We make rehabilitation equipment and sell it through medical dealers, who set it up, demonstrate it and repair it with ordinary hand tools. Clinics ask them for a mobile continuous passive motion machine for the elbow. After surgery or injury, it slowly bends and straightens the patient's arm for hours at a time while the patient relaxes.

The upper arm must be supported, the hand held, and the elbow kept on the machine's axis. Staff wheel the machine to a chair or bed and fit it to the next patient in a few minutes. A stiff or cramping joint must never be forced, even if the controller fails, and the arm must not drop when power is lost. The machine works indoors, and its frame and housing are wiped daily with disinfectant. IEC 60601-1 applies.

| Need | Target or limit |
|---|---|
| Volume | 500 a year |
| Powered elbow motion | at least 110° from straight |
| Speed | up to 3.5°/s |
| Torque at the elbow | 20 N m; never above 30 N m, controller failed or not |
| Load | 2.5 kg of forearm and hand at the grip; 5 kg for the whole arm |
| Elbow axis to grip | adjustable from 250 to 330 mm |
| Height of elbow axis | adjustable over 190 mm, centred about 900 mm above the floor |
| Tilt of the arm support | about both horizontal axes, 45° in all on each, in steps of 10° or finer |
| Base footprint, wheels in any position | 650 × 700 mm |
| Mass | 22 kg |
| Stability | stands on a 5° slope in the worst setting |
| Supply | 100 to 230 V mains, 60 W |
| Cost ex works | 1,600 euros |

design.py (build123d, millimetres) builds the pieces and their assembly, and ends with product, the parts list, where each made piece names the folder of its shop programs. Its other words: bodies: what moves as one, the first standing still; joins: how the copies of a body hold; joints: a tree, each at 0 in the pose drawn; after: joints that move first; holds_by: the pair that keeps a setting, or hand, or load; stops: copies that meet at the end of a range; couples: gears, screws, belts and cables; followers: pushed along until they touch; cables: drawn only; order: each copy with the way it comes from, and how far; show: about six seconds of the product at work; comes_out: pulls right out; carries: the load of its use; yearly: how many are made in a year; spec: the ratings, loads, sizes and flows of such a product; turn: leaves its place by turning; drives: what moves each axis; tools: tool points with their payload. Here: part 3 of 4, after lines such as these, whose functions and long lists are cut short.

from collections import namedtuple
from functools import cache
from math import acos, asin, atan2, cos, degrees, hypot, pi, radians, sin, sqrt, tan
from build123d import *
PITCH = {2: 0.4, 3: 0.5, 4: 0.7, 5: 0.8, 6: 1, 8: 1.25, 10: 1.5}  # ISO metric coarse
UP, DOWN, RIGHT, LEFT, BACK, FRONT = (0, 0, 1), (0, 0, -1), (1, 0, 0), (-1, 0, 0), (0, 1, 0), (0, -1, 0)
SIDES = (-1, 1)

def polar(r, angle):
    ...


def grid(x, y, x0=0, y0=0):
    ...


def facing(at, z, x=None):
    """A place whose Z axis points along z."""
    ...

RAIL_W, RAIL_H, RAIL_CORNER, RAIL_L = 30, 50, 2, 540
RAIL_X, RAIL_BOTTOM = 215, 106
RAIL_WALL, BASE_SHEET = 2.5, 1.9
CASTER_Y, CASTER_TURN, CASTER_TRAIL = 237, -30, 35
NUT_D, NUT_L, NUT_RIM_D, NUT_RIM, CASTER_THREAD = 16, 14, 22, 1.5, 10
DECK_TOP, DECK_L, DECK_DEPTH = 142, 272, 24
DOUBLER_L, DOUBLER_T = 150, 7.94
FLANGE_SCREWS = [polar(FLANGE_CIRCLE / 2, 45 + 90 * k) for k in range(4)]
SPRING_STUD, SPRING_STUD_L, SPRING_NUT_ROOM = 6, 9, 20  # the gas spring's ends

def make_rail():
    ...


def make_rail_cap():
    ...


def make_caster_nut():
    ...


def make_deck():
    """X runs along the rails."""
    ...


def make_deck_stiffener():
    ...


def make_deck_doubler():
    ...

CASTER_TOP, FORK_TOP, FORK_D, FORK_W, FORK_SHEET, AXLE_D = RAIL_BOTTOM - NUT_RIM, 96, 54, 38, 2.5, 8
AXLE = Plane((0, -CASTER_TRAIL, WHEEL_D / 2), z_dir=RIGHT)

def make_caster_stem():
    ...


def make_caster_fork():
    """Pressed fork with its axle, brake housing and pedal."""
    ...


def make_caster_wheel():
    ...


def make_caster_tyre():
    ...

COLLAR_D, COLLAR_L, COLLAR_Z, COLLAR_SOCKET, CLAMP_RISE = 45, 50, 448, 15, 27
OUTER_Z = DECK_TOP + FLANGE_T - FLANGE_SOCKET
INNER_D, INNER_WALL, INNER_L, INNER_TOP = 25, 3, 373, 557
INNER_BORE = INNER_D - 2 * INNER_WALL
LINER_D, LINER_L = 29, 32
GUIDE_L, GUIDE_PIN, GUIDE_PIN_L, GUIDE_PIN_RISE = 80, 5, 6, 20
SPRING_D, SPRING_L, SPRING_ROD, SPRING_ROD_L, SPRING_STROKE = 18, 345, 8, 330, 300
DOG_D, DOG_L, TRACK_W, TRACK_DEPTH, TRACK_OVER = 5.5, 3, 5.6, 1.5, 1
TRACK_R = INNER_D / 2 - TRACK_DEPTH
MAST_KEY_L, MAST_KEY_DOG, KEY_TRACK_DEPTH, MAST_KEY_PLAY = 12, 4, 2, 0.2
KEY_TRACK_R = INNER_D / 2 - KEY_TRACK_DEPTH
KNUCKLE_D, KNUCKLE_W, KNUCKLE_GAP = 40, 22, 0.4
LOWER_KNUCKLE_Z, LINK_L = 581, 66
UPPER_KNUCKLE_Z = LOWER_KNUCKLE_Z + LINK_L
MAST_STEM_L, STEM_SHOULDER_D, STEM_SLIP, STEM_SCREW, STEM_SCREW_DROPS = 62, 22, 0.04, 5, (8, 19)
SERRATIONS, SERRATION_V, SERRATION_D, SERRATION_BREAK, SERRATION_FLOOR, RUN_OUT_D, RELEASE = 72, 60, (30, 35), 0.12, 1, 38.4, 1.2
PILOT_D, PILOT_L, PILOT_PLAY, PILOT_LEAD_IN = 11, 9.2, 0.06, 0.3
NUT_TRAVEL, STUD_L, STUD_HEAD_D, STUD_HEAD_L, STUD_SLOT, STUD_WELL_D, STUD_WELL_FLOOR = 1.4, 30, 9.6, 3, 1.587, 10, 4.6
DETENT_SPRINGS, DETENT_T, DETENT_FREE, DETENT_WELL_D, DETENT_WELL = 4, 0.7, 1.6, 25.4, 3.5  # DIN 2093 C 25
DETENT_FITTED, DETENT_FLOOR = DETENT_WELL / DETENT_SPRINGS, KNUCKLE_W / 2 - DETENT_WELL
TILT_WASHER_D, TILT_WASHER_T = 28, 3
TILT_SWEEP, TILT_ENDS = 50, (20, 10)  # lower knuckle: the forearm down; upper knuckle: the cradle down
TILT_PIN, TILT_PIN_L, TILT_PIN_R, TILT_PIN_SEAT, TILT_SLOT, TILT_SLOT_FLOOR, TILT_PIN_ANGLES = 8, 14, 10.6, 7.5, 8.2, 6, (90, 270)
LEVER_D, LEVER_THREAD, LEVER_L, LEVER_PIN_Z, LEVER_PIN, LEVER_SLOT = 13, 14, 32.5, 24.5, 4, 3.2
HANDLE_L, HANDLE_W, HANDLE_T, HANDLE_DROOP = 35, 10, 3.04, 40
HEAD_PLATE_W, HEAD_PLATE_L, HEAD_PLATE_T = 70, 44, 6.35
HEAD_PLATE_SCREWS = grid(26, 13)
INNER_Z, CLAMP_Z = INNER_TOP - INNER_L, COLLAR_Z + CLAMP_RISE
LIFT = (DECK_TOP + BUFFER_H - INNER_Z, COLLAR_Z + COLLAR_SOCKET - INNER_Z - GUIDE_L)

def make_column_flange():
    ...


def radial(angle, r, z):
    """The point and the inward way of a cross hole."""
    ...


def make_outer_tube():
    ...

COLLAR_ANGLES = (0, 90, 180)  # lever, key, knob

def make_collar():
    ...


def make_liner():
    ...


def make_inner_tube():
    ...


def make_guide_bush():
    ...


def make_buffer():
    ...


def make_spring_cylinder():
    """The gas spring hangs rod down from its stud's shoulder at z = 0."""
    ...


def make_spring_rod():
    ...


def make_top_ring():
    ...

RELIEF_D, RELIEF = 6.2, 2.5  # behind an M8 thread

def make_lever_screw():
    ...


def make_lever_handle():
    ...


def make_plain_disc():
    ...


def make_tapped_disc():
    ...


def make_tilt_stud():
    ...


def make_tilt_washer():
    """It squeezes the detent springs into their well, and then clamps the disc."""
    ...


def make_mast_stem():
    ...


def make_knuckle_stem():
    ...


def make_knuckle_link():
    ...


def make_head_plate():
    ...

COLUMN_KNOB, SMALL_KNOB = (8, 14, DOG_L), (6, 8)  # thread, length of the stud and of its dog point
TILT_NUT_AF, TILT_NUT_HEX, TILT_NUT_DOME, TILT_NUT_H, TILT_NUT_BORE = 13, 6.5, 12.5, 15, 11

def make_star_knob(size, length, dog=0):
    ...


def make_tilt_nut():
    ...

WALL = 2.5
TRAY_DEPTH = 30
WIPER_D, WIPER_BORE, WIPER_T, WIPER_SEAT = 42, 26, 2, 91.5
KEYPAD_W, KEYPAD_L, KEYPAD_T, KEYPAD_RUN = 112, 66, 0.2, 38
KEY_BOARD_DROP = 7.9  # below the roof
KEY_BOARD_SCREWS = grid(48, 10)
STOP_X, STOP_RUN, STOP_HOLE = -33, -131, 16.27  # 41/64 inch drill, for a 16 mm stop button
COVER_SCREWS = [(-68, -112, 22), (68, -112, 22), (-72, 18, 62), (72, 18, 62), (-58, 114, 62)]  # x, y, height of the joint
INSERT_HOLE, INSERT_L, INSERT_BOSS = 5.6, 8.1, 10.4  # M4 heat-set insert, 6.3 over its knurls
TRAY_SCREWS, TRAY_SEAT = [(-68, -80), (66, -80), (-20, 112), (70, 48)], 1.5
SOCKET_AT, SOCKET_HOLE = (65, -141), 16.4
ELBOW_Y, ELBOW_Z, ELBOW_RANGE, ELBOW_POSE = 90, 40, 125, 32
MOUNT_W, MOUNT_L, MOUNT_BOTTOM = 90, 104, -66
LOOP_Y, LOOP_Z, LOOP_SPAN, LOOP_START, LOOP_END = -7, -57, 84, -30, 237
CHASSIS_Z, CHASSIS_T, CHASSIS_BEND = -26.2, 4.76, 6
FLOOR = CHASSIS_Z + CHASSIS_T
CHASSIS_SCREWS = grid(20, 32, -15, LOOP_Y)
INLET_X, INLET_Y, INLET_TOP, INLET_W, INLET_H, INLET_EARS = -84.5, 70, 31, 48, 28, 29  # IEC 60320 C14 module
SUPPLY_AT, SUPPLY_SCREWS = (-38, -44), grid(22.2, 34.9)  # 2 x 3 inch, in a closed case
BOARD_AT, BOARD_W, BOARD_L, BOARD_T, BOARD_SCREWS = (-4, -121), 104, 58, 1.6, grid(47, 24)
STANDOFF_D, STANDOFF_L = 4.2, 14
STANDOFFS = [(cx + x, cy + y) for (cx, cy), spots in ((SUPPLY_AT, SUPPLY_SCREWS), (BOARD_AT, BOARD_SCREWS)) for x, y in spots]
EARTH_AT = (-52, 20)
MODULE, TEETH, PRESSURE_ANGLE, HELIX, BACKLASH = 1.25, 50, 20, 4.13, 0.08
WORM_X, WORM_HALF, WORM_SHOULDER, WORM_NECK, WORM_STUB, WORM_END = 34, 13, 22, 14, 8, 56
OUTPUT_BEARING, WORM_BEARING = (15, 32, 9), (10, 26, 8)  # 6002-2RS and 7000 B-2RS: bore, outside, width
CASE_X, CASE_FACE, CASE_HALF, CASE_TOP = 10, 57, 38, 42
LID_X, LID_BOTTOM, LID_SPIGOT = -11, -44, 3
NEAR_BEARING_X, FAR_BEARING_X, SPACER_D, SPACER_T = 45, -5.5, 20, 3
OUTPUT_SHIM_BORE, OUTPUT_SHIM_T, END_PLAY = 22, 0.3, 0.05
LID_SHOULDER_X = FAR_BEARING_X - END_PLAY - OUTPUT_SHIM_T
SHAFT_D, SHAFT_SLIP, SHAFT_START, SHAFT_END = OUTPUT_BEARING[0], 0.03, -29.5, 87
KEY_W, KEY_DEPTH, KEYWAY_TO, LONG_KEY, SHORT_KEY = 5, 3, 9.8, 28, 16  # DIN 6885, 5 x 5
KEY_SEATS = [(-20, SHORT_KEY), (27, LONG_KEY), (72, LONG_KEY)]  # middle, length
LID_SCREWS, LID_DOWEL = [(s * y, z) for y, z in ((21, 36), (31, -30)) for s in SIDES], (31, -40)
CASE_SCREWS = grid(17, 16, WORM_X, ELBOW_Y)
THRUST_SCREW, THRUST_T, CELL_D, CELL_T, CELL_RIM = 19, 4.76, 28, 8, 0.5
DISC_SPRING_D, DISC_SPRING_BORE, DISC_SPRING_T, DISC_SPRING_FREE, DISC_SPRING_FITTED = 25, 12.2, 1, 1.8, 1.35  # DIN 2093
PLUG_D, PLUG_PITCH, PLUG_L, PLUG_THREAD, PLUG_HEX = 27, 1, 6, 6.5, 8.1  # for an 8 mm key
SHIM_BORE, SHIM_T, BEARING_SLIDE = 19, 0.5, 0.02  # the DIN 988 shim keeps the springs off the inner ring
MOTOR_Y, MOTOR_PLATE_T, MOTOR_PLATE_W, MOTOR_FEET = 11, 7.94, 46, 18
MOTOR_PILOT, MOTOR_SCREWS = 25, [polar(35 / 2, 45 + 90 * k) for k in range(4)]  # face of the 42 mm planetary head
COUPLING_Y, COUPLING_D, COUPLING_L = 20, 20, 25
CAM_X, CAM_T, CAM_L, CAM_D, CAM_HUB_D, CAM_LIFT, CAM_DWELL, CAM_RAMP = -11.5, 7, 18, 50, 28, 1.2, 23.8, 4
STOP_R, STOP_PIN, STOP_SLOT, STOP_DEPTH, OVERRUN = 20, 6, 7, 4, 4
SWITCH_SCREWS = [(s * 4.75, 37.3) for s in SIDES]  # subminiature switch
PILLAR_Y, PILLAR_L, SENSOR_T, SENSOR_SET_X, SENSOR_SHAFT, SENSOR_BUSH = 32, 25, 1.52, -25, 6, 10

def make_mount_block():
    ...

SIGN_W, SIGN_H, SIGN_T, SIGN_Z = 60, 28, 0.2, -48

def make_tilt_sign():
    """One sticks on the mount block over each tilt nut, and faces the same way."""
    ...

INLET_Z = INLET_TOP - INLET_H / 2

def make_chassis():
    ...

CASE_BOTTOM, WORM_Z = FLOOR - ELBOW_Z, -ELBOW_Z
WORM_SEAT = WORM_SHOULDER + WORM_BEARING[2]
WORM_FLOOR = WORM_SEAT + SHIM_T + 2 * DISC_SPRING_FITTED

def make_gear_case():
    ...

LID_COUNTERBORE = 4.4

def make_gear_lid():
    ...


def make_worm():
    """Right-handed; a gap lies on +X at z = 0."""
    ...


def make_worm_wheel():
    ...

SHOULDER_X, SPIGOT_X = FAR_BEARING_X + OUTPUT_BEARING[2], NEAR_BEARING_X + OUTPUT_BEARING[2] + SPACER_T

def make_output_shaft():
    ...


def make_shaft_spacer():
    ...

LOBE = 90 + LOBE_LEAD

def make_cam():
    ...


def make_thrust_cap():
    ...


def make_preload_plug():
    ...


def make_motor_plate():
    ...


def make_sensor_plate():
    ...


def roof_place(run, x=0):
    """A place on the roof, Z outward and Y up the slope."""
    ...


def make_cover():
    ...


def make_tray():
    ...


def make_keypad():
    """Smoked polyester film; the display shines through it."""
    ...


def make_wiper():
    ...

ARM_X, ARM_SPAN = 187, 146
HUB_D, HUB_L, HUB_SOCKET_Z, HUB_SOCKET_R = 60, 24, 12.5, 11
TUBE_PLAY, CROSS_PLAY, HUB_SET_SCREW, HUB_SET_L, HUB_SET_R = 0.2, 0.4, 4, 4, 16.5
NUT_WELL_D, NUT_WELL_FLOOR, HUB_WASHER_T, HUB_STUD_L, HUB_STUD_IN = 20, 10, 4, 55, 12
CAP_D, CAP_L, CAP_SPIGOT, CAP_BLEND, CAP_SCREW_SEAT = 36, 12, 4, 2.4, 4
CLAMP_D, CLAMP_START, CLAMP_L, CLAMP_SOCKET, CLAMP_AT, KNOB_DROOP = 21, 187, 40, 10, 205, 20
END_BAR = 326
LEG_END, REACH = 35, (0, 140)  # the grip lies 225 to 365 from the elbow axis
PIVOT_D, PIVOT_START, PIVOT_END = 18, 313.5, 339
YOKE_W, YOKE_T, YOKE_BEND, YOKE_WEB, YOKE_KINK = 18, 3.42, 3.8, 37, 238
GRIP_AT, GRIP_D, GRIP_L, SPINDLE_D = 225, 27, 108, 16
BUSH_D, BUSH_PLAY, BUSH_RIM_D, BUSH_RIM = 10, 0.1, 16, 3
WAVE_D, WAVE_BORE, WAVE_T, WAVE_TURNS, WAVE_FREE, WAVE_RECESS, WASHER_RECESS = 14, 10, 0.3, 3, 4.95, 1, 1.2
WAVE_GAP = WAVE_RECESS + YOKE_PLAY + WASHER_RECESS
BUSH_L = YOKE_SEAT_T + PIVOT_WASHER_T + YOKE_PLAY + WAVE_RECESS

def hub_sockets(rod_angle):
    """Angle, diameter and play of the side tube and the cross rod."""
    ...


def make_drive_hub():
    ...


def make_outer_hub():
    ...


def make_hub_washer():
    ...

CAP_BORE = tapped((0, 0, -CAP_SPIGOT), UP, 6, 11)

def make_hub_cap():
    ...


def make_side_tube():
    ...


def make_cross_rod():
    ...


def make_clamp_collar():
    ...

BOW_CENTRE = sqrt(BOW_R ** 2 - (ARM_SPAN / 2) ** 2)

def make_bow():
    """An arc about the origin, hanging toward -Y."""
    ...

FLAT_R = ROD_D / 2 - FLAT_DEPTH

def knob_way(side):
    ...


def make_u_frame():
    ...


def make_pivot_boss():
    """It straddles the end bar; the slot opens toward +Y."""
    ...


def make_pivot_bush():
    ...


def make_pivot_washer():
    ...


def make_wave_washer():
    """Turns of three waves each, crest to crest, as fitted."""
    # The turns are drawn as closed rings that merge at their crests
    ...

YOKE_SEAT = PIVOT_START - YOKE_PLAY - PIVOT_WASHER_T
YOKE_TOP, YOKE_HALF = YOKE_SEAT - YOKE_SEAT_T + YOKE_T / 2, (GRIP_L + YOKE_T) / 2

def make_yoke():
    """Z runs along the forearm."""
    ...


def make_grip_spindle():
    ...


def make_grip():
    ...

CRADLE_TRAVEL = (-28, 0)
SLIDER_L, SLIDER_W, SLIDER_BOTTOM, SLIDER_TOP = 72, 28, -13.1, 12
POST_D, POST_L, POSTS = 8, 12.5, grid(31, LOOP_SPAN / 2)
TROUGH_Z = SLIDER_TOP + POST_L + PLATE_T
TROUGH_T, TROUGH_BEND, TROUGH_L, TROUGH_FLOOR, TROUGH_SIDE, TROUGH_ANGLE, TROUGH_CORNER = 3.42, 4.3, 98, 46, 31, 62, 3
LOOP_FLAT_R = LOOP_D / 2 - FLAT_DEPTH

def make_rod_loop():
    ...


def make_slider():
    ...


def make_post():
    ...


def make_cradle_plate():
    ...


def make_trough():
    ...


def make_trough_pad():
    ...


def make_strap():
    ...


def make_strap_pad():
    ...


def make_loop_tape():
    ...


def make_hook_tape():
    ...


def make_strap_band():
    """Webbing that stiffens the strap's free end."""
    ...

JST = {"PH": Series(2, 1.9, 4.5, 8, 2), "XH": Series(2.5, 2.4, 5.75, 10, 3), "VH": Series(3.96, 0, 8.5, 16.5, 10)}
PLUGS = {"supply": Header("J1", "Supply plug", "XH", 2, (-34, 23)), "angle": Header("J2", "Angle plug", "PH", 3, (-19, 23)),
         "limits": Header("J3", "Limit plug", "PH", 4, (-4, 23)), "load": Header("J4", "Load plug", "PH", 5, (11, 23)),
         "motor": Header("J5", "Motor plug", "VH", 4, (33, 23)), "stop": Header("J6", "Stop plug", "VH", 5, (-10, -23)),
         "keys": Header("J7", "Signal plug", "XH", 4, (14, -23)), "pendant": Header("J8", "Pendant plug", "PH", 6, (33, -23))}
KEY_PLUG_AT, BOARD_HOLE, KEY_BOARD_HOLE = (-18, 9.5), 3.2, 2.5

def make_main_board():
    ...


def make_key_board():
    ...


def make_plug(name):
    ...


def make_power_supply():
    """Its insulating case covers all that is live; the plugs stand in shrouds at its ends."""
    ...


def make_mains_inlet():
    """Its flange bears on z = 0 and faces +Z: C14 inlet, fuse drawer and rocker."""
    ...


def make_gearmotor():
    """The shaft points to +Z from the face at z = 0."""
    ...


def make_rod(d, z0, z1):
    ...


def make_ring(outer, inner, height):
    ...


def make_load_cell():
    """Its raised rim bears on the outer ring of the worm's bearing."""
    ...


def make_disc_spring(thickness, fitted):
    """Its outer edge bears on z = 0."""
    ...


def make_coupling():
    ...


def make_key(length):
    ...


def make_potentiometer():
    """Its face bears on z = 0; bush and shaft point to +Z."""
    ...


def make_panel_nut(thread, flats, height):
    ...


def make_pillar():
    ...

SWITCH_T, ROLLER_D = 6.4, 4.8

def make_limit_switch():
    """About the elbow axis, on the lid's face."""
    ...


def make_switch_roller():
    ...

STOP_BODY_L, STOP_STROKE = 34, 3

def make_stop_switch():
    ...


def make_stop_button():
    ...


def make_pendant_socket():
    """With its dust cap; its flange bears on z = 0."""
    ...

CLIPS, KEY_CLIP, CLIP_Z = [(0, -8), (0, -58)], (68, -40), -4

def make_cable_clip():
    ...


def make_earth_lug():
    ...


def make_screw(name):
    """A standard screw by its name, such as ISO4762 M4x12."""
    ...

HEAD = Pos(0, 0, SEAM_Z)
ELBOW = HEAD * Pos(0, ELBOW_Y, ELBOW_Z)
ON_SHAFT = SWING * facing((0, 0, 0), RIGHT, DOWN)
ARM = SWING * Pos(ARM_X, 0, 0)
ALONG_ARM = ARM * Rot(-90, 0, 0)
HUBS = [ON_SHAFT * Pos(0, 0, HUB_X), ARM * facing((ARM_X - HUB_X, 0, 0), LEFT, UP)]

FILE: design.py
ON_WORM = ELBOW * facing((WORM_X, 0, WORM_Z), BACK, UP)
WORM_PHASE = -TEETH * ELBOW_POSE
ON_LID = ELBOW * facing((LID_X, 0, 0), LEFT, FRONT)
ON_PILLARS = ON_LID * Pos(0, 0, PILLAR_L)
ON_SENSOR = ELBOW * facing((LID_X - PILLAR_L - SENSOR_T, 0, 0), RIGHT, DOWN)
MOTOR = HEAD * facing((WORM_X, MOTOR_Y, 0), BACK, LEFT)
LOOP = HEAD * Pos(0, LOOP_Y, LOOP_Z)
CRADLE = LOOP * Pos(ARM_X, 0, 0)
CASTERS = [Pos(x, y, 0) * Rot(0, 0, CASTER_TURN) for x, y in grid(RAIL_X, CASTER_Y)]
KNUCKLES = [facing((0, 0, LOWER_KNUCKLE_Z), RIGHT, UP), facing((0, 0, UPPER_KNUCKLE_Z), BACK, UP)]
LEVER, COLUMN_KNOB_PLACE = facing((TRACK_R, 0, CLAMP_Z), RIGHT, DOWN), facing((-TRACK_R - COLUMN_KNOB[1], 0, CLAMP_Z), LEFT, FRONT)
KEYPAD_PLACE = HEAD * roof_place(KEYPAD_RUN)
KEY_BOARD = KEYPAD_PLACE * Pos(0, 0, -KEY_BOARD_DROP - BOARD_T)
MAIN_BOARD = HEAD * Pos(*BOARD_AT, CHASSIS_Z + STANDOFF_L)
SUPPLY = HEAD * Pos(*SUPPLY_AT, CHASSIS_Z + STANDOFF_L)
INLET = HEAD * facing((INLET_X, INLET_Y, INLET_Z), LEFT, BACK)
STOP = HEAD * roof_place(STOP_RUN, STOP_X)
SOCKET = HEAD * facing((*SOCKET_AT, -TRAY_DEPTH), DOWN)
EARTH = HEAD * Pos(*EARTH_AT, FLOOR)
FLIP = Rot(180, 0, 0)
PLAIN_DISCS = [at * Rot(0, 0, end) * FLIP for at, end in zip(KNUCKLES, TILT_ENDS)]
NUT_SEATS = [at * FLIP * Pos(0, 0, KNUCKLE_W / 2) for at in KNUCKLES]
SIGNS = [HEAD * facing((0, LOOP_Y - MOUNT_L / 2, SIGN_Z), FRONT, RIGHT), HEAD * facing((-MOUNT_W / 2, LOOP_Y, SIGN_Z), LEFT, FRONT)]
STEM_END = LOWER_KNUCKLE_Z - MAST_STEM_L
BUSH_Z = PIVOT_START + WAVE_RECESS - BUSH_L - BUSH_RIM


def point(place, x=0, y=0, z=0):
    return [round(v, 3) for v in (place * Pos(x, y, z)).position]


def way(place, x=0, y=0, z=1):
    return [round(v, 5) for v in ((place * Pos(x, y, z)).position - place.position).normalized()]


if __name__ == "__main__":
    rail, rail_cap, caster_nut, stiffener = make_rail(), make_rail_cap(), make_caster_nut(), make_deck_stiffener()
    caster_stem, caster_fork, caster_wheel, caster_tyre = make_caster_stem(), make_caster_fork(), make_caster_wheel(), make_caster_tyre()
    plain_disc, tapped_disc, tilt_stud, tilt_washer = make_plain_disc(), make_tapped_disc(), make_tilt_stud(), make_tilt_washer()
    tilt_nut, tilt_sign, small_knob = make_tilt_nut(), make_tilt_sign(), make_star_knob(*SMALL_KNOB)
    output_inner, output_outer = make_ring(20.4, OUTPUT_BEARING[0], OUTPUT_BEARING[2]), make_ring(OUTPUT_BEARING[1], 21, OUTPUT_BEARING[2])
    worm_inner, worm_outer = make_ring(15.1, WORM_BEARING[0], WORM_BEARING[2]), make_ring(WORM_BEARING[1], 15.7, WORM_BEARING[2])
    spacer, long_key, pillar, switch, roller = make_shaft_spacer(), make_key(LONG_KEY), make_pillar(), make_limit_switch(), make_switch_roller()
    standoff, insert, panel_nut, plug, clip = make_ring(STANDOFF_D, 3, STANDOFF_L), make_ring(INSERT_HOLE, 4, -INSERT_L), make_panel_nut(16, 19, 3), make_plug("keys"), make_cable_clip()
    hub_cap, side_tube, clamp_collar, slider, post = make_hub_cap(), make_side_tube(), make_clamp_collar(), make_slider(), make_post()
    washer, disc_spring, detent_spring = make_ring(16, 8.4, 1.6), make_disc_spring(DISC_SPRING_T, DISC_SPRING_FITTED), make_disc_spring(DETENT_T, DETENT_FITTED)
    guide_pin, tilt_pin = make_rod(GUIDE_PIN, 0, GUIDE_PIN_L), make_rod(TILT_PIN, 0, TILT_PIN_L)
    detent_stack = [Pos(0, 0, DETENT_FLOOR + (k + k % 2) * DETENT_FITTED) * Rot(180 * (k % 2), 0, 0) for k in range(DETENT_SPRINGS)]
    on_board = lambda name: MAIN_BOARD * Pos(*PLUGS[name].at, BOARD_T)
    under_deck = DECK_TOP - BASE_SHEET - DOUBLER_T
    worm_seats = (-WORM_SEAT, WORM_SHOULDER)
    assembly = Compound(children=[
        Pos(0, 0, DECK_TOP) * Rot(0, 0, 90) * make_deck(),  # Deck-1
        Pos(0, 0, under_deck) * make_deck_doubler(),  # Deck doubler-1
        *[Pos(0, 0, DECK_TOP) * Rot(0, 0, a) * stiffener for a in (180, 0)],  # Deck stiffener
        *[Pos(s * RAIL_X, 0, RAIL_BOTTOM + RAIL_H / 2) * rail for s in SIDES],  # Rail
        *[facing((x, y, RAIL_BOTTOM + RAIL_H / 2), (0, y, 0), RIGHT) * rail_cap for x, y in grid(RAIL_X, RAIL_L / 2)],  # Rail cap
        *[at * Pos(0, 0, RAIL_BOTTOM) * caster_nut for at in CASTERS],  # Caster nut
        *[at * caster_stem for at in CASTERS],  # Caster stem
        *[at * caster_fork for at in CASTERS],  # Caster fork
        *[at * AXLE.location * caster_wheel for at in CASTERS],  # Caster wheel
        *[at * AXLE.location * caster_tyre for at in CASTERS],  # Caster tyre
        Pos(0, 0, DECK_TOP) * make_column_flange(),  # Column flange-1
        *[Pos(x, y, under_deck) * FLIP * washer for x, y in FLANGE_SCREWS],  # Flange washer
        *[Pos(x, y, under_deck - 1.6) * FLIP * make_screw("ISO4762 M8x20") for x, y in FLANGE_SCREWS],  # Flange screw
        Pos(0, 0, OUTER_Z) * make_outer_tube(),  # Outer tube-1
        Pos(0, 0, COLLAR_Z) * make_collar(),  # Collar-1
        Pos(0, 0, COLLAR_Z + COLLAR_SOCKET) * make_liner(),  # Liner-1
        Pos(0, 0, DECK_TOP) * make_buffer(),  # Buffer-1
        Pos(0, 0, DECK_TOP) * make_spring_rod(),  # Gas spring rod-1
        Pos(0, 0, DECK_TOP - BASE_SHEET) * FLIP * make_panel_nut(SPRING_STUD, 10, 5.2),  # Gas spring nut-1
        Pos(0, 0, STEM_END) * make_spring_cylinder(),  # Gas spring-1

        COLUMN_KNOB_PLACE * make_star_knob(*COLUMN_KNOB),  # Column knob-1
        LEVER * make_lever_screw(),  # Lever screw-1
        LEVER * Pos(0, HANDLE_T / 2, LEVER_PIN_Z) * Rot(90, 0, 90 - HANDLE_DROOP) * make_lever_handle(),  # Lever handle-1
        LEVER * Pos(0, 6, LEVER_PIN_Z) * Rot(90, 0, 0) * make_rod(LEVER_PIN, 0, 12),  # Lever pin-1
        facing((0, KEY_TRACK_R + MAST_KEY_PLAY + MAST_KEY_L, CLAMP_Z), BACK) * make_screw(f"ISO4028 M8x{MAST_KEY_L}"),  # Mast key-1
        Pos(0, 0, INNER_Z) * make_inner_tube(),  # Inner tube-1
        Pos(0, 0, INNER_Z) * make_guide_bush(),  # Guide bush-1
        *[facing((s * (INNER_BORE / 2 + GUIDE_PIN_L), 0, INNER_Z + GUIDE_PIN_RISE), (-s, 0, 0)) * guide_pin for s in SIDES],  # Guide pin
        Pos(0, 0, INNER_TOP) * make_top_ring(),  # Top ring-1
        Pos(0, 0, LOWER_KNUCKLE_Z) * FLIP * make_mast_stem(),  # Mast stem-1
        *[facing((0, INNER_D / 2, INNER_TOP - drop), BACK) * make_screw("ISO7380 M5x12") for drop in STEM_SCREW_DROPS],  # Stem screw
        Pos(0, 0, UPPER_KNUCKLE_Z) * Rot(0, 0, 90) * make_knuckle_stem(),  # Knuckle stem-1
        Pos(0, 0, LOWER_KNUCKLE_Z) * make_knuckle_link(),  # Knuckle link-1
        *[at * tapped_disc for at in KNUCKLES],  # Tapped disc
        *[at * plain_disc for at in PLAIN_DISCS],  # Plain disc
        *[at * Pos(*polar(TILT_PIN_R, a), SERRATION_FLOOR + TILT_PIN_SEAT - TILT_PIN_L) * tilt_pin for at in KNUCKLES for a in TILT_PIN_ANGLES],  # Tilt pin
        *[at * level * detent_spring for at in PLAIN_DISCS for level in detent_stack],  # Detent spring
        *[at * Pos(0, 0, STUD_WELL_FLOOR + NUT_TRAVEL) * tilt_stud for at in KNUCKLES],  # Tilt stud
        *[at * tilt_washer for at in NUT_SEATS],  # Tilt washer
        *[at * Pos(0, 0, TILT_WASHER_T) * tilt_nut for at in NUT_SEATS],  # Tilt nut
        HEAD * Pos(0, 0, MOUNT_BOTTOM - HEAD_PLATE_T) * make_head_plate(),  # Head plate-1
        *[HEAD * Pos(x, y, MOUNT_BOTTOM - HEAD_PLATE_T) * FLIP * make_screw("ISO4762 M6x16") for x, y in HEAD_PLATE_SCREWS],  # Head screw
        HEAD * make_mount_block(),  # Mount block-1
        HEAD * make_chassis(),  # Chassis-1
        *[HEAD * Pos(x, y, FLOOR) * make_screw("ISO7380 M6x16") for x, y in CHASSIS_SCREWS],  # Chassis screw
        *[HEAD * Pos(x, y, CHASSIS_Z) * standoff for x, y in STANDOFFS],  # Standoff
        *[HEAD * Pos(x, y, CHASSIS_Z + STANDOFF_L + BOARD_T) * make_screw("ISO7045 M3x6") for x, y in STANDOFFS],  # Board screw
        SUPPLY * make_power_supply(),  # Power supply-1
        MAIN_BOARD * make_main_board(),  # Main board-1
        on_board("supply") * make_plug("supply"),  # Supply plug-1
        on_board("angle") * make_plug("angle"),  # Angle plug-1
        on_board("limits") * make_plug("limits"),  # Limit plug-1
        on_board("load") * make_plug("load"),  # Load plug-1
        on_board("motor") * make_plug("motor"),  # Motor plug-1
        on_board("stop") * make_plug("stop"),  # Stop plug-1
        on_board("pendant") * make_plug("pendant"),  # Pendant plug-1
        *[at * plug for at in (on_board("keys"), KEY_BOARD * Pos(*KEY_PLUG_AT) * FLIP)],  # Signal plug
        INLET * make_mains_inlet(),  # Mains inlet-1
        *[INLET * Pos(s * INLET_EARS, 0, 3) * make_screw("ISO10642 M3x8") for s in SIDES],  # Inlet screw
        EARTH * Pos(0, 0, -CHASSIS_T) * make_rod(4, 0, 12),  # Earth stud-1
        EARTH * make_earth_lug(),  # Earth lug-1
        EARTH * Pos(0, 0, 0.8) * make_panel_nut(4, 7, 3.2),  # Earth nut-1
        *[HEAD * Pos(x, y, FLOOR) * clip for x, y in (*CLIPS, KEY_CLIP)],  # Cable clip
        ELBOW * make_gear_case(),  # Gear case-1
        ELBOW * make_gear_lid(),  # Gear lid-1
        ELBOW * facing((CASE_X - 5, *LID_DOWEL), RIGHT) * make_rod(3, 0, 10),  # Lid dowel-1
        *[ELBOW * facing((LID_X + LID_COUNTERBORE, y, z), LEFT) * make_screw("ISO4762 M4x25") for y, z in LID_SCREWS],  # Lid screw
        *[HEAD * Pos(x, y, CHASSIS_Z) * FLIP * make_screw("ISO10642 M5x12") for x, y in CASE_SCREWS],  # Case screw
        ON_WORM * Rot(0, 0, WORM_PHASE) * make_worm(),  # Worm-1
        *[ON_WORM * Pos(0, 0, z) * worm_inner for z in worm_seats],  # Worm bearing inner
        *[ON_WORM * Pos(0, 0, z) * worm_outer for z in worm_seats],  # Worm bearing outer
        ON_WORM * Pos(0, 0, -CASE_HALF) * make_load_cell(),  # Load cell-1
        ON_WORM * Pos(0, 0, WORM_SEAT) * make_ring(WORM_BEARING[1], SHIM_BORE, SHIM_T),  # Shim-1
        *[ON_WORM * at * disc_spring for at in (Pos(0, 0, WORM_SEAT + SHIM_T), Pos(0, 0, WORM_FLOOR) * FLIP)],  # Disc spring
        ON_WORM * Pos(0, 0, WORM_FLOOR) * make_preload_plug(),  # Preload plug-1
        ELBOW * facing((WORM_X, -CASE_HALF, WORM_Z), FRONT, RIGHT) * make_thrust_cap(),  # Thrust cap-1
        *[ELBOW * facing((WORM_X + s * THRUST_SCREW, -CASE_HALF - THRUST_T, WORM_Z), FRONT) * make_screw("ISO4762 M4x12") for s in SIDES],  # Thrust screw
        HEAD * facing((WORM_X, COUPLING_Y, 0), BACK, LEFT) * make_coupling(),  # Coupling-1
        MOTOR * make_gearmotor(),  # Gearmotor-1
        MOTOR * make_rod(WORM_STUB, -11.9, 20),  # Gearmotor shaft-1
        HEAD * facing((WORM_X, MOTOR_Y + MOTOR_PLATE_T, 0), FRONT, RIGHT) * make_motor_plate(),  # Motor plate-1
        *[MOTOR * Pos(x, y, MOTOR_PLATE_T) * make_screw("ISO4762 M4x16") for x, y in MOTOR_SCREWS],  # Motor screw
        *[HEAD * Pos(WORM_X + s * MOTOR_FEET, MOTOR_Y + MOTOR_PLATE_T / 2, CHASSIS_Z) * FLIP * make_screw("ISO10642 M3x10") for s in SIDES],  # Motor plate screw
        ON_SHAFT * make_output_shaft(),  # Output shaft-1
        ON_SHAFT * make_worm_wheel(),  # Worm wheel-1
        *[ON_SHAFT * Pos(0, 0, z) * output_inner for z in (NEAR_BEARING_X, FAR_BEARING_X)],  # Output bearing inner
        *[ON_SHAFT * Pos(0, 0, z) * output_outer for z in (NEAR_BEARING_X, FAR_BEARING_X)],  # Output bearing outer
        ON_SHAFT * Pos(0, 0, LID_SHOULDER_X) * make_ring(OUTPUT_BEARING[1], OUTPUT_SHIM_BORE, OUTPUT_SHIM_T),  # Output shim-1
        *[ON_SHAFT * Pos(0, 0, z - SPACER_T) * spacer for z in (NEAR_BEARING_X, SPIGOT_X)],  # Shaft spacer
        ON_SHAFT * Pos(0, 0, KEY_SEATS[0][0]) * make_key(SHORT_KEY),  # Cam key-1
        *[ON_SHAFT * Pos(0, 0, z) * long_key for z, _ in KEY_SEATS[1:]],  # Shaft key
        ON_SHAFT * make_cam(),  # Cam-1
        ON_SHAFT * Pos(*polar(STOP_R, LOBE), CAM_X - CAM_T + 0.5) * make_rod(STOP_PIN, 0, 10),  # Stop pin-1
        ON_SHAFT * facing((0, SENSOR_SHAFT / 2 + 10, SENSOR_SET_X), BACK) * make_screw("ISO4026 M3x10"),  # Cam set screw-1
        *[ON_LID * Rot(0, 0, a) * switch for a in (0, 180)],  # Limit switch
        *[ON_LID * Rot(0, 0, a) * roller for a in (0, 180)],  # Switch roller
        *[ON_LID * Rot(0, 0, a) * Pos(x, y, SWITCH_T) * make_screw("ISO4762 M2x12") for a in (0, 180) for x, y in SWITCH_SCREWS],  # Switch screw
        *[ON_LID * Pos(s * PILLAR_Y, 0, 0) * pillar for s in SIDES],  # Pillar
        ON_PILLARS * make_sensor_plate(),  # Sensor plate-1
        *[ON_PILLARS * Pos(s * PILLAR_Y, 0, SENSOR_T) * make_screw("ISO7045 M3x6") for s in SIDES],  # Sensor screw
        ON_SENSOR * Rot(0, 0, 90) * make_potentiometer(),  # Potentiometer-1
        ON_SENSOR * make_rod(SENSOR_SHAFT, -4.9, 17),  # Potentiometer shaft-1
        ON_SENSOR * Pos(0, 0, SENSOR_T) * make_panel_nut(SENSOR_BUSH, 13, 2.5),  # Potentiometer nut-1
        HEAD * make_tray(),  # Tray-1
        *[HEAD * Pos(x, y, CHASSIS_Z - TRAY_SEAT) * FLIP * make_screw("ISO7380 M4x6") for x, y in TRAY_SCREWS],  # Tray screw
        SOCKET * make_pendant_socket(),  # Pendant socket-1
        HEAD * make_cover(),  # Cover-1
        *[HEAD * Pos(x, y, z) * FLIP * insert for x, y, z in COVER_SCREWS],  # Cover insert
        *[HEAD * Pos(x, y, z - WALL) * FLIP * make_screw("ISO7045 M4x10") for x, y, z in COVER_SCREWS],  # Cover screw
        *[at * tilt_sign for at in SIGNS],  # Tilt sign
        KEYPAD_PLACE * Pos(0, 0, -KEYPAD_T) * make_keypad(),  # Keypad-1
        KEY_BOARD * make_key_board(),  # Key board-1
        *[KEY_BOARD * Pos(x, y, 0) * FLIP * make_screw("TAPPING 2.2x6.5") for x, y in KEY_BOARD_SCREWS],  # Key board screw
        STOP * make_stop_switch(),  # Stop switch-1
        STOP * make_stop_button(),  # Stop button-1
        *[at * Pos(0, 0, -WALL - 3) * panel_nut for at in (STOP, SOCKET)],  # Panel nut
        ELBOW * facing((WIPER_SEAT, 0, 0), RIGHT) * make_wiper(),  # Wiper-1
        HUBS[0] * make_drive_hub(),  # Drive hub-1
        HUBS[1] * make_outer_hub(),  # Outer hub-1
        *[at * Pos(0, 0, HUB_L) * hub_cap for at in HUBS],  # Hub cap
        ON_SHAFT * Pos(0, 0, SHAFT_END - HUB_STUD_IN) * make_rod(6, 0, HUB_STUD_L),  # Hub stud-1
        HUBS[0] * Pos(0, 0, NUT_WELL_FLOOR) * make_hub_washer(),  # Hub washer-1
        HUBS[0] * Pos(0, 0, NUT_WELL_FLOOR + HUB_WASHER_T) * make_panel_nut(6, 10, 5.2),  # Hub nut-1
        HUBS[1] * Pos(0, 0, CAP_SCREW_SEAT) * FLIP * make_screw("ISO7380 M6x25"),  # Cap screw-1
        *[at * Pos(*polar(HUB_SET_R, a), HUB_SOCKET_Z + d / 2 + HUB_SET_L) * make_screw("ISO4026 M4x4") for at, rod in zip(HUBS, (0, 180)) for a, d, _ in hub_sockets(rod)],  # Hub set screw
        ARM * Rot(90, 0, 0) * make_cross_rod(),  # Cross rod-1
        *[ALONG_ARM * Pos(s * ARM_SPAN / 2, 0, HUB_SOCKET_R) * side_tube for s in SIDES],  # Side tube
        *[ARM * facing((s * ARM_SPAN / 2, CLAMP_START, 0), BACK, knob_way(s)) * clamp_collar for s in SIDES],  # Clamp collar
        ARM * Pos(0, CLAMP_AT, BOW_CENTRE) * Rot(90, 0, 0) * make_bow(),  # Bow-1
        *[ARM * facing((s * ARM_SPAN / 2, CLAMP_AT, 0), knob_way(s), BACK) * Pos(0, 0, FLAT_R + SMALL_KNOB[1]) * small_knob for s in SIDES],  # Small knob
        ARM * make_u_frame(),  # U frame-1
        ALONG_ARM * Pos(0, 0, END_BAR) * make_pivot_boss(),  # Pivot boss-1
        ALONG_ARM * Pos(0, 0, YOKE_SEAT) * make_pivot_washer(),  # Pivot washer-1
        ALONG_ARM * Pos(0, 0, PIVOT_START + WAVE_RECESS - WAVE_GAP) * make_wave_washer(),  # Wave washer-1
        ALONG_ARM * Pos(0, 0, BUSH_Z) * make_pivot_bush(),  # Pivot bush-1
        ALONG_ARM * Pos(0, 0, BUSH_Z) * FLIP * make_screw("ISO10642 M6x16"),  # Pivot screw-1
        ALONG_ARM * make_yoke(),  # Yoke-1
        ARM * facing((0, GRIP_AT, 0), RIGHT) * make_grip_spindle(),  # Grip spindle-1
        ARM * facing((0, GRIP_AT, 0), RIGHT) * make_grip(),  # Grip-1
        *[ARM * facing((s * (GRIP_L / 2 + YOKE_T), GRIP_AT, 0), (s, 0, 0)) * make_screw("ISO7380 M5x12") for s in SIDES],  # Grip screw
        LOOP * make_rod_loop(),  # Rod loop-1
        *[LOOP * facing((-MOUNT_W / 2, s * LOOP_SPAN / 2, 0), LEFT) * make_screw("ISO4762 M5x25") for s in SIDES],  # Loop screw
        *[CRADLE * Pos(0, s * LOOP_SPAN / 2, 0) * slider for s in SIDES],  # Slider
        CRADLE * Pos(0, -LOOP_SPAN / 2, -LOOP_FLAT_R - SMALL_KNOB[1]) * FLIP * small_knob,  # Small knob-3
        *[CRADLE * Pos(x, y, SLIDER_TOP) * post for x, y in POSTS],  # Post
        CRADLE * Pos(0, 0, SLIDER_TOP + POST_L) * make_cradle_plate(),  # Cradle plate-1
        CRADLE * make_trough(),  # Trough-1
        *[CRADLE * Pos(x, y, TROUGH_Z + TROUGH_T) * make_screw("ISO10642 M4x25") for x, y in POSTS],  # Trough screw
        CRADLE * Pos(0, 0, TROUGH_Z + TROUGH_T) * make_trough_pad(),  # Trough pad-1
        CRADLE * make_strap(),  # Strap-1
        CRADLE * make_strap_pad(),  # Strap pad-1
        CRADLE * make_loop_tape(),  # Loop tape-1
        CRADLE * make_hook_tape(),  # Hook tape-1
        CRADLE * make_strap_band(),  # Strap band-1
    ])


# ---------------------------------------------------------------- product

def made(name, material, finish):
    return {"folder": name.lower().replace(" ", "_"), "material": material, "finish": finish, **({"threads": THREADS[name]} if name in THREADS else {})}


def copies(name, *numbers):
    return [f"{name}-{n}" for n in numbers or (1,)]


def each(name, count):
    return copies(name, *range(1, count + 1))


def one(*names):
    return [f"{name}-1" for name in names]


def thread(male, d, pitch, start, end):
    return {"male": male, "d": d, "pitch": pitch, "from": list(start), "to": list(end)}


def unit(name, finish, material, grams, *threads):
    return {"bought": name, "finish": finish, "material": material, "grams": grams, **({"threads": list(threads)} if threads else {})}


def knob(grams, size, length, dog=0):
    name = f"star knob 36, five lobes, M{size} x {length} steel stud" + " with dog point" * bool(dog)
    return unit(name, "black plastic", "steel", grams, thread(True, size, PITCH[size], (0, 0, 0), (0, 0, dog - length)))


def put(names, come=None, travel=40, **more):
    return {"put": names, **({"from": list(come), "travel": travel} if come else {}), **more}


def group(name, *steps):
    return {"group": name, "steps": list(steps)}


def cable(d, colour, *stations):
    """Stations are (place, point, direction)."""
    return {"d": d, "finish": f"{colour} plastic", "through": [["head", point(place, *at), way(place, *to)] for place, at, to in stations]}


def to_plug(name, pin=0):
    x, y = PLUGS[name].at
    return MAIN_BOARD, (x + pin, y, BOARD_T + JST[PLUGS[name].series].height), DOWN


def over_plug(name, heading, rise=12, pin=0):
    place, (x, y, z), _ = to_plug(name, pin)
    flat = Vector(heading).normalized() * rise
    return place, (x - flat.X, y - flat.Y, z + rise), heading


def knuckles(joint, value):
    return {f"{name} {joint}": value for name in ("lower", "upper")}


def close_knuckle(n):
    """The stud goes in from the far face; springs, washer and nut go onto it."""
    stack = copies("Detent spring", *range((n - 1) * DETENT_SPRINGS + 1, n * DETENT_SPRINGS + 1)) + copies("Tilt washer", n) + copies("Tilt nut", n)
    return [put(copies("Tilt stud", n), way(KNUCKLES[n - 1])), *(put([copy], way(NUT_SEATS[n - 1])) for copy in stack)]


def through_clips(x):
    return [(HEAD, (cx + x, cy, CLIP_Z), FRONT) for cx, cy in CLIPS]


WHITE, STEEL, SATIN, ZINC = "#d8d8de paint", "polished stainless steel", "aluminium", "zinc steel"
MILD, STAINLESS, ALUMINIUM, ACETAL, BRONZE = "mild steel S235", "stainless steel 304", "aluminium 6061-T6", "acetal (POM)", "phosphor bronze"
CASTER = "swivel caster 75 mm with total brake, M10 x 15 stem"
GEARMOTOR = "stepper gearmotor 42 mm, two-phase, 24 V 1.5 A 0.4 N m, with 10:1 planetary gearbox"
WORM_SET = "worm gear set, 40 mm centres, 50:1, module 1.25, 27 N m: hardened and ground worm shaft, throated CuSn12 wheel, bored and keyed"
THRUST_BEARING = "angular contact ball bearing 7000 B-2RS, 10 x 26 x 8"
GAS_SPRING = f"gas spring {SPRING_ROD}/{SPRING_D}, 90 N, stroke {SPRING_STROKE}, damped, M{SPRING_STUD} ends"
SENSOR = "conductive plastic potentiometer 22 mm, 5 kOhm, 6 mm shaft"
LIMIT = "subminiature limit switch with roller plunger, 5 A"
STOP_UNIT = "emergency stop button 16 mm, latching, twist to release, two NC contacts, 30 V 3 A"
SCREWS = {"Flange screw": "ISO4762 M8x20", "Flange washer": "ISO7089 M8", "Gas spring nut": "ISO4032 M6", "Lever pin": "ISO2338 4x12", "Guide pin": "ISO2338 5x6", "Tilt pin": "ISO2338 8x14",
          "Stem screw": "ISO7380 M5x12", "Head screw": "ISO4762 M6x16", "Chassis screw": "ISO7380 M6x16", "Standoff": "STANDOFF M3x14", "Board screw": "ISO7045 M3x6", "Inlet screw": "ISO10642 M3x8",
          "Earth stud": "STUD M4x12", "Earth nut": "ISO4032 M4", "Lid dowel": "ISO2338 3x10", "Lid screw": "ISO4762 M4x25", "Case screw": "ISO10642 M5x12",
          "Output bearing inner": "BEARING 6002", "Output bearing outer": "BEARING 6002",
          "Thrust screw": "ISO4762 M4x12", "Motor screw": "ISO4762 M4x16", "Motor plate screw": "ISO10642 M3x10", "Stop pin": "ISO2338 6x10", "Cam set screw": "ISO4026 M3x10",
          "Switch screw": "ISO4762 M2x12", "Sensor screw": "ISO7045 M3x6", "Tray screw": "ISO7380 M4x6", "Cover screw": "ISO7045 M4x10",
          "Key board screw": "TAPPING 2.2x6.5", "Hub nut": "ISO4032 M6", "Cap screw": "ISO7380 M6x25", "Hub set screw": "ISO4026 M4x4",
          "Pivot screw": "ISO10642 M6x16", "Grip screw": "ISO7380 M5x12", "Loop screw": "ISO4762 M5x25", "Trough screw": "ISO10642 M4x25"}
IN_VIEW = ("Stem screw", "Head screw", "Cap screw", "Pivot screw", "Grip screw", "Loop screw", "Trough screw")
MADE = [(MILD, WHITE, "Deck", "Deck doubler", "Deck stiffener", "Rail", "Rail cap", "Caster nut"),
        (STAINLESS, STEEL, "Column flange", "Outer tube", "Lever handle", "Inner tube", "Mast stem", "Knuckle stem", "Knuckle link", "Tapped disc", "Plain disc", "Head plate",
         "Cross rod", "Side tube", "Clamp collar", "Bow", "U frame", "Pivot boss", "Yoke", "Rod loop", "Slider", "Post", "Cradle plate", "Trough", "Lever screw", "Collar"),
        ("stainless steel 303", "stainless steel", "Output shaft", "Shaft spacer", "Hub washer", "Preload plug"), ("stainless steel 303", "blackened steel", "Tilt stud", "Tilt washer"),
        (ALUMINIUM, SATIN, "Mount block", "Gear case", "Gear lid", "Motor plate", "Drive hub", "Outer hub", "Hub cap", "Grip spindle"),
        (ACETAL, "black plastic", "Liner", "Guide bush", "Top ring", "Pivot washer"), (BRONZE, "nickel", "Pivot bush"),
        (MILD, ZINC, "Chassis", "Thrust cap", "Sensor plate"), ("steel C45", "steel", "Cam"),
        ("ABS V0", "#ececf1 plastic", "Cover", "Tray"), ("PET", "#232428 plastic", "Keypad"), ("felt", "grey felt", "Wiper"), ("rubber EPDM", "black rubber", "Grip", "Buffer"),
        ("fabric", "#2c282d fabric", "Strap", "Loop tape", "Hook tape", "Strap band"), ("foam", "black foam", "Strap pad"), ("foam", "#57575a foam", "Trough pad"), ("FR4", "green", "Main board", "Key board")]
THREADS = {"Lever screw": [thread(True, 8, PITCH[8], (0, 0, DOG_L), (0, 0, LEVER_THREAD - RELIEF))],
           "Collar": [thread(False, 8, PITCH[8], *(radial(a, d / 2, CLAMP_RISE)[0] for d in (COLLAR_D, LINER_D))) for a in COLLAR_ANGLES],
           "Tilt stud": [thread(True, 8, PITCH[8], (0, 0, -RELIEF), (0, 0, -STUD_L))],
           "Tapped disc": [thread(False, 8, PITCH[8], (0, 0, STUD_WELL_FLOOR), (0, 0, -PILOT_L))],
           "Preload plug": [thread(True, PLUG_D, PLUG_PITCH, (0, 0, 0), (0, 0, PLUG_L))],
           "Gear case": [thread(False, PLUG_D, PLUG_PITCH, (WORM_X, CASE_HALF, WORM_Z), (WORM_X, CASE_HALF - PLUG_THREAD, WORM_Z))],
           "Hub cap": [thread(False, 6, PITCH[6], CAP_BORE.at, (0, 0, CAP_BORE.thread - CAP_SPIGOT))]}
ALONG, ACROSS = way(ARM, 0, 1, 0), way(ARM)
against = lambda direction: [-v for v in direction]
SLOPE_UP, STOP_UP = way(KEYPAD_PLACE), way(STOP)
BOARD_PLUGS = one(*(header.piece for header in PLUGS.values()))
NUT_TURN = round(360 * NUT_TRAVEL / PITCH[8])

product = {
    "name": "Elbow continuous passive motion machine",
    "yearly": 500,
    "pieces": {
        **{name: made(name, material, finish) for material, finish, *names in MADE for name in names},
        **{name: {"bought": size, **({"finish": "stainless steel"} if name in IN_VIEW else {})} for name, size in SCREWS.items()},
        "Caster stem": unit(CASTER, "chrome", "steel", 80, thread(True, CASTER_THREAD, PITCH[CASTER_THREAD], (0, 0, CASTER_TOP), (0, 0, CASTER_TOP + 15))),
        "Caster fork": unit(CASTER, "chrome", "steel", 190),
        "Caster wheel": unit(CASTER, "black plastic", "PA6", 35),
        "Caster tyre": unit(CASTER, "#5c6270 rubber", "TPE", 65),
        "Column knob": knob(22, *COLUMN_KNOB), "Small knob": knob(16, *SMALL_KNOB),
        "Tilt nut": unit("hexagon cap nut DIN 1587 M8", "stainless steel", "stainless steel", 11, thread(False, 8, PITCH[8], (0, 0, 0), (0, 0, TILT_NUT_BORE))),
        "Tilt sign": unit(f"self-adhesive polyester sign {SIGN_W} x {SIGN_H}, printed: lift the arm out before you loosen the nut", "yellow plastic", "PET", 0.5),
        "Mast key": unit(f"set screw with dog point ISO 4028 M8 x {MAST_KEY_L}", "stainless steel", "stainless steel", 3, thread(True, 8, PITCH[8], (0, 0, 0), (0, 0, MAST_KEY_DOG - MAST_KEY_L))),
        "Detent spring": unit(f"disc spring DIN 2093 C 25, {DISC_SPRING_D} x {DISC_SPRING_BORE} x {DETENT_T}, {DETENT_FREE} free, 610 N at {DETENT_FITTED}", "blackened steel", "spring steel", 2),
        "Gas spring": unit(GAS_SPRING, "black paint", "steel", 210, thread(True, SPRING_STUD, PITCH[SPRING_STUD], (0, 0, 0), (0, 0, SPRING_STUD_L))),
        "Gas spring rod": unit(GAS_SPRING, "chrome", "steel", 135, thread(True, SPRING_STUD, PITCH[SPRING_STUD], (0, 0, 0), (0, 0, -SPRING_STUD_L))),
        "Power supply": unit("medical power supply 100-240 V AC to 24 V 2.7 A 65 W, 2 x 3 inch, enclosed in an insulating case, with shrouded plugs", "black plastic", "PC", 150),
        "Mains inlet": unit("IEC 60320 C14 inlet 250 V with two T1.6 A fuses and two-pole switch", "black plastic", "PA6", 35),
        **{h.piece: unit(f"JST {h.series} {h.pins}-pin header with keyed plug, {JST[h.series].amps} A", "white plastic", "PA6", round(h.pins * JST[h.series].pitch ** 2 / 25, 1)) for h in PLUGS.values()},
        "Cover insert": unit(f"heat-set insert M4 x {INSERT_L}, knurled 6.3, for a {INSERT_HOLE} hole", "brass", "brass", 1, thread(False, 4, PITCH[4], (0, 0, 0), (0, 0, -INSERT_L))),
        "Earth lug": unit("ring terminal M4 with serrated eye, for the earth lead", "tin", "copper", 1),
        "Cable clip": unit("self-adhesive wire saddle 15 x 7", "white plastic", "PA6", 1.5),
        "Load cell": unit("through-hole load cell 28 x 16 x 8, 3 kN, 2 mV/V, 5 V bridge", "stainless steel", "stainless steel", 18),
        "Shim": unit(f"shim ring DIN 988 {SHIM_BORE} x {WORM_BEARING[1]} x {SHIM_T}", "steel", "steel", 1),
        "Output shim": unit(f"shim ring DIN 988 {OUTPUT_SHIM_BORE} x {OUTPUT_BEARING[1]} x {OUTPUT_SHIM_T}", "steel", "steel", 1),
        "Disc spring": unit(f"disc spring DIN 2093, {DISC_SPRING_D} x {DISC_SPRING_BORE} x {DISC_SPRING_T}, {DISC_SPRING_FREE} free, 1110 N at {DISC_SPRING_FITTED}", "blackened steel", "spring steel", 2.9),
        "Worm": unit(WORM_SET, "steel", "case-hardening steel 16MnCr5", 90), "Worm wheel": unit(WORM_SET, "bronze", BRONZE, 350),

        "Worm bearing inner": unit(THRUST_BEARING, "steel", "bearing steel 100Cr6", 6), "Worm bearing outer": unit(THRUST_BEARING, "steel", "bearing steel 100Cr6", 14),
        "Wave washer": unit(f"crest-to-crest wave spring washer {WAVE_D} x {WAVE_BORE}, {WAVE_TURNS} turns, {WAVE_FREE} free, 44 N at {WAVE_GAP:g}", "stainless steel", "stainless spring steel 301", 0.5),
        "Coupling": unit("jaw coupling 20 x 25, clamp hubs 8 to 8, 5 N m", SATIN, "aluminium", 18),
        "Gearmotor": unit(GEARMOTOR, "blackened steel", "steel", 570, *(thread(False, 4, PITCH[4], (x, y, 0), (x, y, -10)) for x, y in MOTOR_SCREWS)),
        "Gearmotor shaft": unit(GEARMOTOR, "steel", "steel", 15),
        "Hub stud": unit(f"threaded stud DIN 976 M6 x {HUB_STUD_L}, class 8.8", ZINC, "steel", 10, thread(True, 6, PITCH[6], (0, 0, 0), (0, 0, HUB_STUD_L))),
        "Cam key": unit(f"parallel key DIN 6885 A 5 x 5 x {SHORT_KEY}", "steel", "steel C45", 2.9),
        "Shaft key": unit(f"parallel key DIN 6885 A 5 x 5 x {LONG_KEY}", "steel", "steel C45", 5.3),
        "Limit switch": unit(LIMIT, "black plastic", "PBT", 1.8), "Switch roller": unit(LIMIT, "white plastic", "acetal", 0.2),
        "Pillar": unit(f"hexagon spacer M3 x {PILLAR_L}, male and female", "brass", "brass", 5, thread(True, 3, PITCH[3], (0, 0, 0), (0, 0, -6)), thread(False, 3, PITCH[3], (0, 0, PILLAR_L), (0, 0, PILLAR_L - 8))),
        "Potentiometer": unit(SENSOR, "blue plastic", "aluminium", 16, thread(True, SENSOR_BUSH, 0.75, (0, 0, 0), (0, 0, 7))),
        "Potentiometer shaft": unit(SENSOR, "stainless steel", "stainless steel", 5),
        "Potentiometer nut": unit("panel nut M10 x 0.75", ZINC, "steel", 1.3, thread(False, SENSOR_BUSH, 0.75, (0, 0, 0), (0, 0, 2.5))),
        "Pendant socket": unit("pendant socket 16 mm, four poles, keyed, with dust cap", "black plastic", "PA6", 12, thread(True, 16, 1, (0, 0, 0), (0, 0, -9))),
        "Stop switch": unit(STOP_UNIT, "black plastic", "PA6", 14, thread(True, 16, 1, (0, 0, 0), (0, 0, -12))),
        "Stop button": unit(STOP_UNIT, "#d8141c plastic", "PC", 4),
        "Panel nut": unit("panel nut M16 x 1", "black plastic", "PA6", 0.5, thread(False, 16, 1, (0, 0, 0), (0, 0, 3))),
    },
    "bodies": {
        "base": one("Deck"),
        **{f"fork {n}": copies("Caster fork", n) for n in range(1, 5)},
        **{f"wheel {n}": copies("Caster wheel", n) + copies("Caster tyre", n) for n in range(1, 5)},
        "column knob": one("Column knob"), "lever": one("Lever screw", "Lever handle", "Lever pin"),
        "mast": one("Inner tube", "Guide bush", "Top ring", "Mast stem", "Tapped disc", "Gas spring") + each("Guide pin", 2) + each("Stem screw", 2) + each("Tilt pin", 2),
        **{f"{name} nut": [f"{piece}-{n}" for piece in ("Tilt nut", "Tilt stud", "Tilt washer")] for n, name in ((1, "lower"), (2, "upper"))},
        "link": one("Knuckle link") + each("Plain disc", 2) + each("Detent spring", 2 * DETENT_SPRINGS),
        "head": one("Knuckle stem") + copies("Tapped disc", 2) + copies("Tilt pin", 3, 4)
        + one("Head plate", "Mount block", "Chassis", "Power supply", "Main board", "Mains inlet", "Earth stud", "Earth lug", "Earth nut", "Gear case", "Gear lid", "Lid dowel",
              "Load cell", "Shim", "Output shim", "Preload plug", "Thrust cap", "Gearmotor", "Motor plate", "Sensor plate", "Potentiometer", "Potentiometer nut", "Tray", "Pendant socket", "Cover", "Keypad", "Key board",
              "Stop switch", "Wiper", "Rod loop") + BOARD_PLUGS + copies("Signal plug", 2)
        + [c for name, count in {"Head screw": 4, "Chassis screw": 4, "Standoff": 8, "Board screw": 8, "Disc spring": 2, "Inlet screw": 2, "Cable clip": 3, "Lid screw": 4, "Case screw": 4,
                                 "Worm bearing outer": 2, "Thrust screw": 2, "Motor screw": 4, "Motor plate screw": 2, "Output bearing outer": 2, "Limit switch": 2, "Switch screw": 4, "Pillar": 2,
                                 "Sensor screw": 2, "Tray screw": 4, "Cover insert": 5, "Cover screw": 5, "Key board screw": 4, "Panel nut": 2, "Loop screw": 2, "Tilt sign": 2}.items() for c in each(name, count)],
        "worm": one("Worm", "Coupling", "Gearmotor shaft") + each("Worm bearing inner", 2),
        "forearm": one("Output shaft", "Worm wheel", "Cam key", "Cam", "Stop pin", "Cam set screw", "Potentiometer shaft", "Drive hub", "Outer hub", "Hub stud", "Hub washer", "Hub nut", "Cap screw", "Cross rod", "Bow")
        + [c for name in ("Output bearing inner", "Shaft spacer", "Shaft key", "Hub cap", "Side tube", "Clamp collar", "Small knob") for c in each(name, 2)] + each("Hub set screw", 4),
        "hand frame": one("U frame", "Pivot boss", "Pivot washer", "Wave washer", "Pivot bush", "Pivot screw"),
        "grip": one("Yoke", "Grip spindle", "Grip") + each("Grip screw", 2),
        "cradle": one("Cradle plate", "Trough", "Trough pad", "Strap", "Strap pad", "Loop tape", "Hook tape", "Strap band") + each("Slider", 2) + each("Post", 4) + each("Trough screw", 4) + copies("Small knob", 3),
        "stop button": one("Stop button"),
        **{f"roller {n}": copies("Switch roller", n) for n in (1, 2)},
    },
    "joins": [
        ["Deck doubler-1", "Deck-1", "weld"],
        # The doubler's long edges are welded to the stiffeners' webs, and so close the deck's section across the tunnel
        *(["Deck doubler-1", stiffener, "weld"] for stiffener in each("Deck stiffener", 2)),
        *([a, b, "weld"] for n in (1, 2) for a, b in ((f"Deck stiffener-{n}", "Deck-1"), (f"Rail-{n}", "Deck-1"), (f"Rail-{n}", f"Deck stiffener-{n}"))),
        *([f"{name}-{n}", f"Rail-{(n + 1) // 2}", "weld"] for name in ("Rail cap", "Caster nut") for n in range(1, 5)),
        ["Outer tube-1", "Column flange-1", "weld"], ["Collar-1", "Outer tube-1", "weld"], ["Head plate-1", "Knuckle stem-1", "weld"], ["Pivot boss-1", "U frame-1", "weld"],
        ["Tapped disc-1", "Mast stem-1", "weld"], ["Tapped disc-2", "Knuckle stem-1", "weld"],
        *([a, b, "weld"] for n in (1, 2) for a, b in ((f"Plain disc-{n}", "Knuckle link-1"), (f"Clamp collar-{n}", f"Side tube-{n}"), ("Bow-1", f"Clamp collar-{n}"))),
        *([a, b, "press"] for a, b in (("Liner-1", "Collar-1"), ("Top ring-1", "Mast stem-1"), ("Lever pin-1", "Lever screw-1"), ("Lever pin-1", "Lever handle-1"),
                                       ("Earth stud-1", "Chassis-1"), ("Lid dowel-1", "Gear case-1"), ("Stop pin-1", "Cam-1"), ("Grip-1", "Grip spindle-1"), ("Cam key-1", "Output shaft-1"),
                                       ("Output bearing outer-1", "Gear case-1"), ("Worm bearing inner-1", "Worm-1"))),
        *([f"Tilt pin-{n}", f"Tapped disc-{(n + 1) // 2}", "press"] for n in range(1, 5)),
        *([rod, hub, "glue"] for hub, tube in (("Drive hub-1", "Side tube-1"), ("Outer hub-1", "Side tube-2")) for rod in (tube, "Cross rod-1")),
        # Threads that are set, and not drawn tight, are locked with compound
        ["Preload plug-1", "Gear case-1", "glue"], ["Mast key-1", "Collar-1", "glue"], *([f"Tilt nut-{n}", f"Tilt stud-{n}", "glue"] for n in (1, 2)),
        *([f"{name}-{n}", seat, "press"] for name, count, seat in (("Standoff", 8, "Chassis-1"), ("Cover insert", 5, "Cover-1"), ("Guide pin", 2, "Inner tube-1"),
                                                                    ("Output bearing inner", 2, "Output shaft-1"), ("Shaft key", 2, "Output shaft-1")) for n in range(1, count + 1)),
        ["Coupling-1", "Worm-1", "clamp"], ["Coupling-1", "Gearmotor shaft-1", "clamp"],
        *([plug_copy, "Main board-1", "solder"] for plug_copy in BOARD_PLUGS), ["Signal plug-2", "Key board-1", "solder"],
        ["Keypad-1", "Cover-1", "glue"], ["Wiper-1", "Cover-1", "glue"], ["Buffer-1", "Deck-1", "glue"], *([c, "Chassis-1", "glue"] for c in each("Cable clip", 3)),
        *([c, "Mount block-1", "glue"] for c in each("Tilt sign", 2)),
        ["Trough pad-1", "Trough-1", "glue"], ["Strap pad-1", "Strap-1", "glue"], *([tape, "Strap-1", "sew"] for tape in one("Loop tape", "Hook tape", "Strap band")),
    ],
    "joints": [
        *({"name": f"swivel {n}", "type": "hinge", "on": "base", "moves": f"fork {n}", "at": point(at, z=FORK_TOP), "axis": UP} for n, at in enumerate(CASTERS, 1)),
        *({"name": f"wheel {n}", "type": "hinge", "on": f"fork {n}", "moves": f"wheel {n}", "at": point(at * AXLE.location), "axis": way(at * AXLE.location)} for n, at in enumerate(CASTERS, 1)),
        *({"name": name, "type": "screw", "on": "base", "moves": name, "at": point(at), "axis": way(at), "pitch": PITCH[8], "range": [0, 7 * 360], "comes_out": True}
          for name, at in (("column knob", COLUMN_KNOB_PLACE), ("lever", LEVER))),
        # A quarter turn of knob and lever frees the height.
        {"name": "column", "type": "slide", "on": "base", "moves": "mast", "at": [0, 0, CLAMP_Z], "axis": UP, "range": LIFT,
         "after": {"column knob": 90, "lever": 90}, "holds_by": ["Column knob-1", "Inner tube-1"]},
        *({"name": f"{name} nut", "type": "screw", "on": on, "moves": f"{name} nut", "at": point(at), "axis": way(at), "pitch": PITCH[8], "range": [0, NUT_TURN]}
          for name, on, at in (("lower", "mast", NUT_SEATS[0]), ("upper", "head", NUT_SEATS[1]))),
        *({"name": f"{name} tilt", "type": "turn-slide", "on": on, "moves": moves, "at": point(KNUCKLES[n - 1]), "axis": axis,
           "range": {"slide": [0, RELEASE], "turn": [TILT_ENDS[n - 1] - TILT_SWEEP, TILT_ENDS[n - 1]]},
           "after": {f"{name} nut": NUT_TURN, f"{name} tilt.slide": RELEASE}, "holds_by": [f"Tapped disc-{n}", f"Plain disc-{n}"]}
          for n, name, on, moves, axis in ((1, "lower", "mast", "link", LEFT), (2, "upper", "link", "head", BACK))),
        # The controller keeps the elbow in this range; the limit switches trip at its ends, and the stop pin meets its slot's end 4 degrees beyond.
        {"name": "elbow", "type": "hinge", "on": "head", "moves": "forearm", "at": point(ELBOW, WORM_X), "axis": RIGHT, "range": [-ELBOW_POSE, ELBOW_RANGE - ELBOW_POSE]},
        {"name": "worm", "type": "hinge", "on": "head", "moves": "worm", "at": point(ON_WORM), "axis": BACK},
        {"name": "forearm length", "type": "slide", "on": "forearm", "moves": "hand frame", "at": point(ARM, y=CLAMP_AT), "axis": ALONG, "range": REACH, "holds_by": ["Small knob-2", "U frame-1"]},
        {"name": "grip swivel", "type": "hinge", "on": "hand frame", "moves": "grip", "at": point(ARM, y=YOKE_TOP), "axis": ALONG, "holds_by": ["Pivot washer-1", "Yoke-1"]},
        {"name": "cradle slide", "type": "slide", "on": "head", "moves": "cradle", "at": point(CRADLE), "axis": RIGHT, "range": CRADLE_TRAVEL, "holds_by": ["Small knob-3", "Rod loop-1"]},
        {"name": "stop", "type": "slide", "on": "head", "moves": "stop button", "at": point(STOP), "axis": STOP_UP, "range": [-STOP_STROKE, 0], "holds_by": ["Stop button-1", "Stop switch-1"]},
        *({"name": f"limit {n}", "type": "slide", "on": "head", "moves": f"roller {n}", "at": point(ON_LID, 0, s * 30, 3.2), "axis": (0, 0, s), "range": [0, CAM_LIFT]} for n, s in ((1, 1), (2, -1))),
    ],
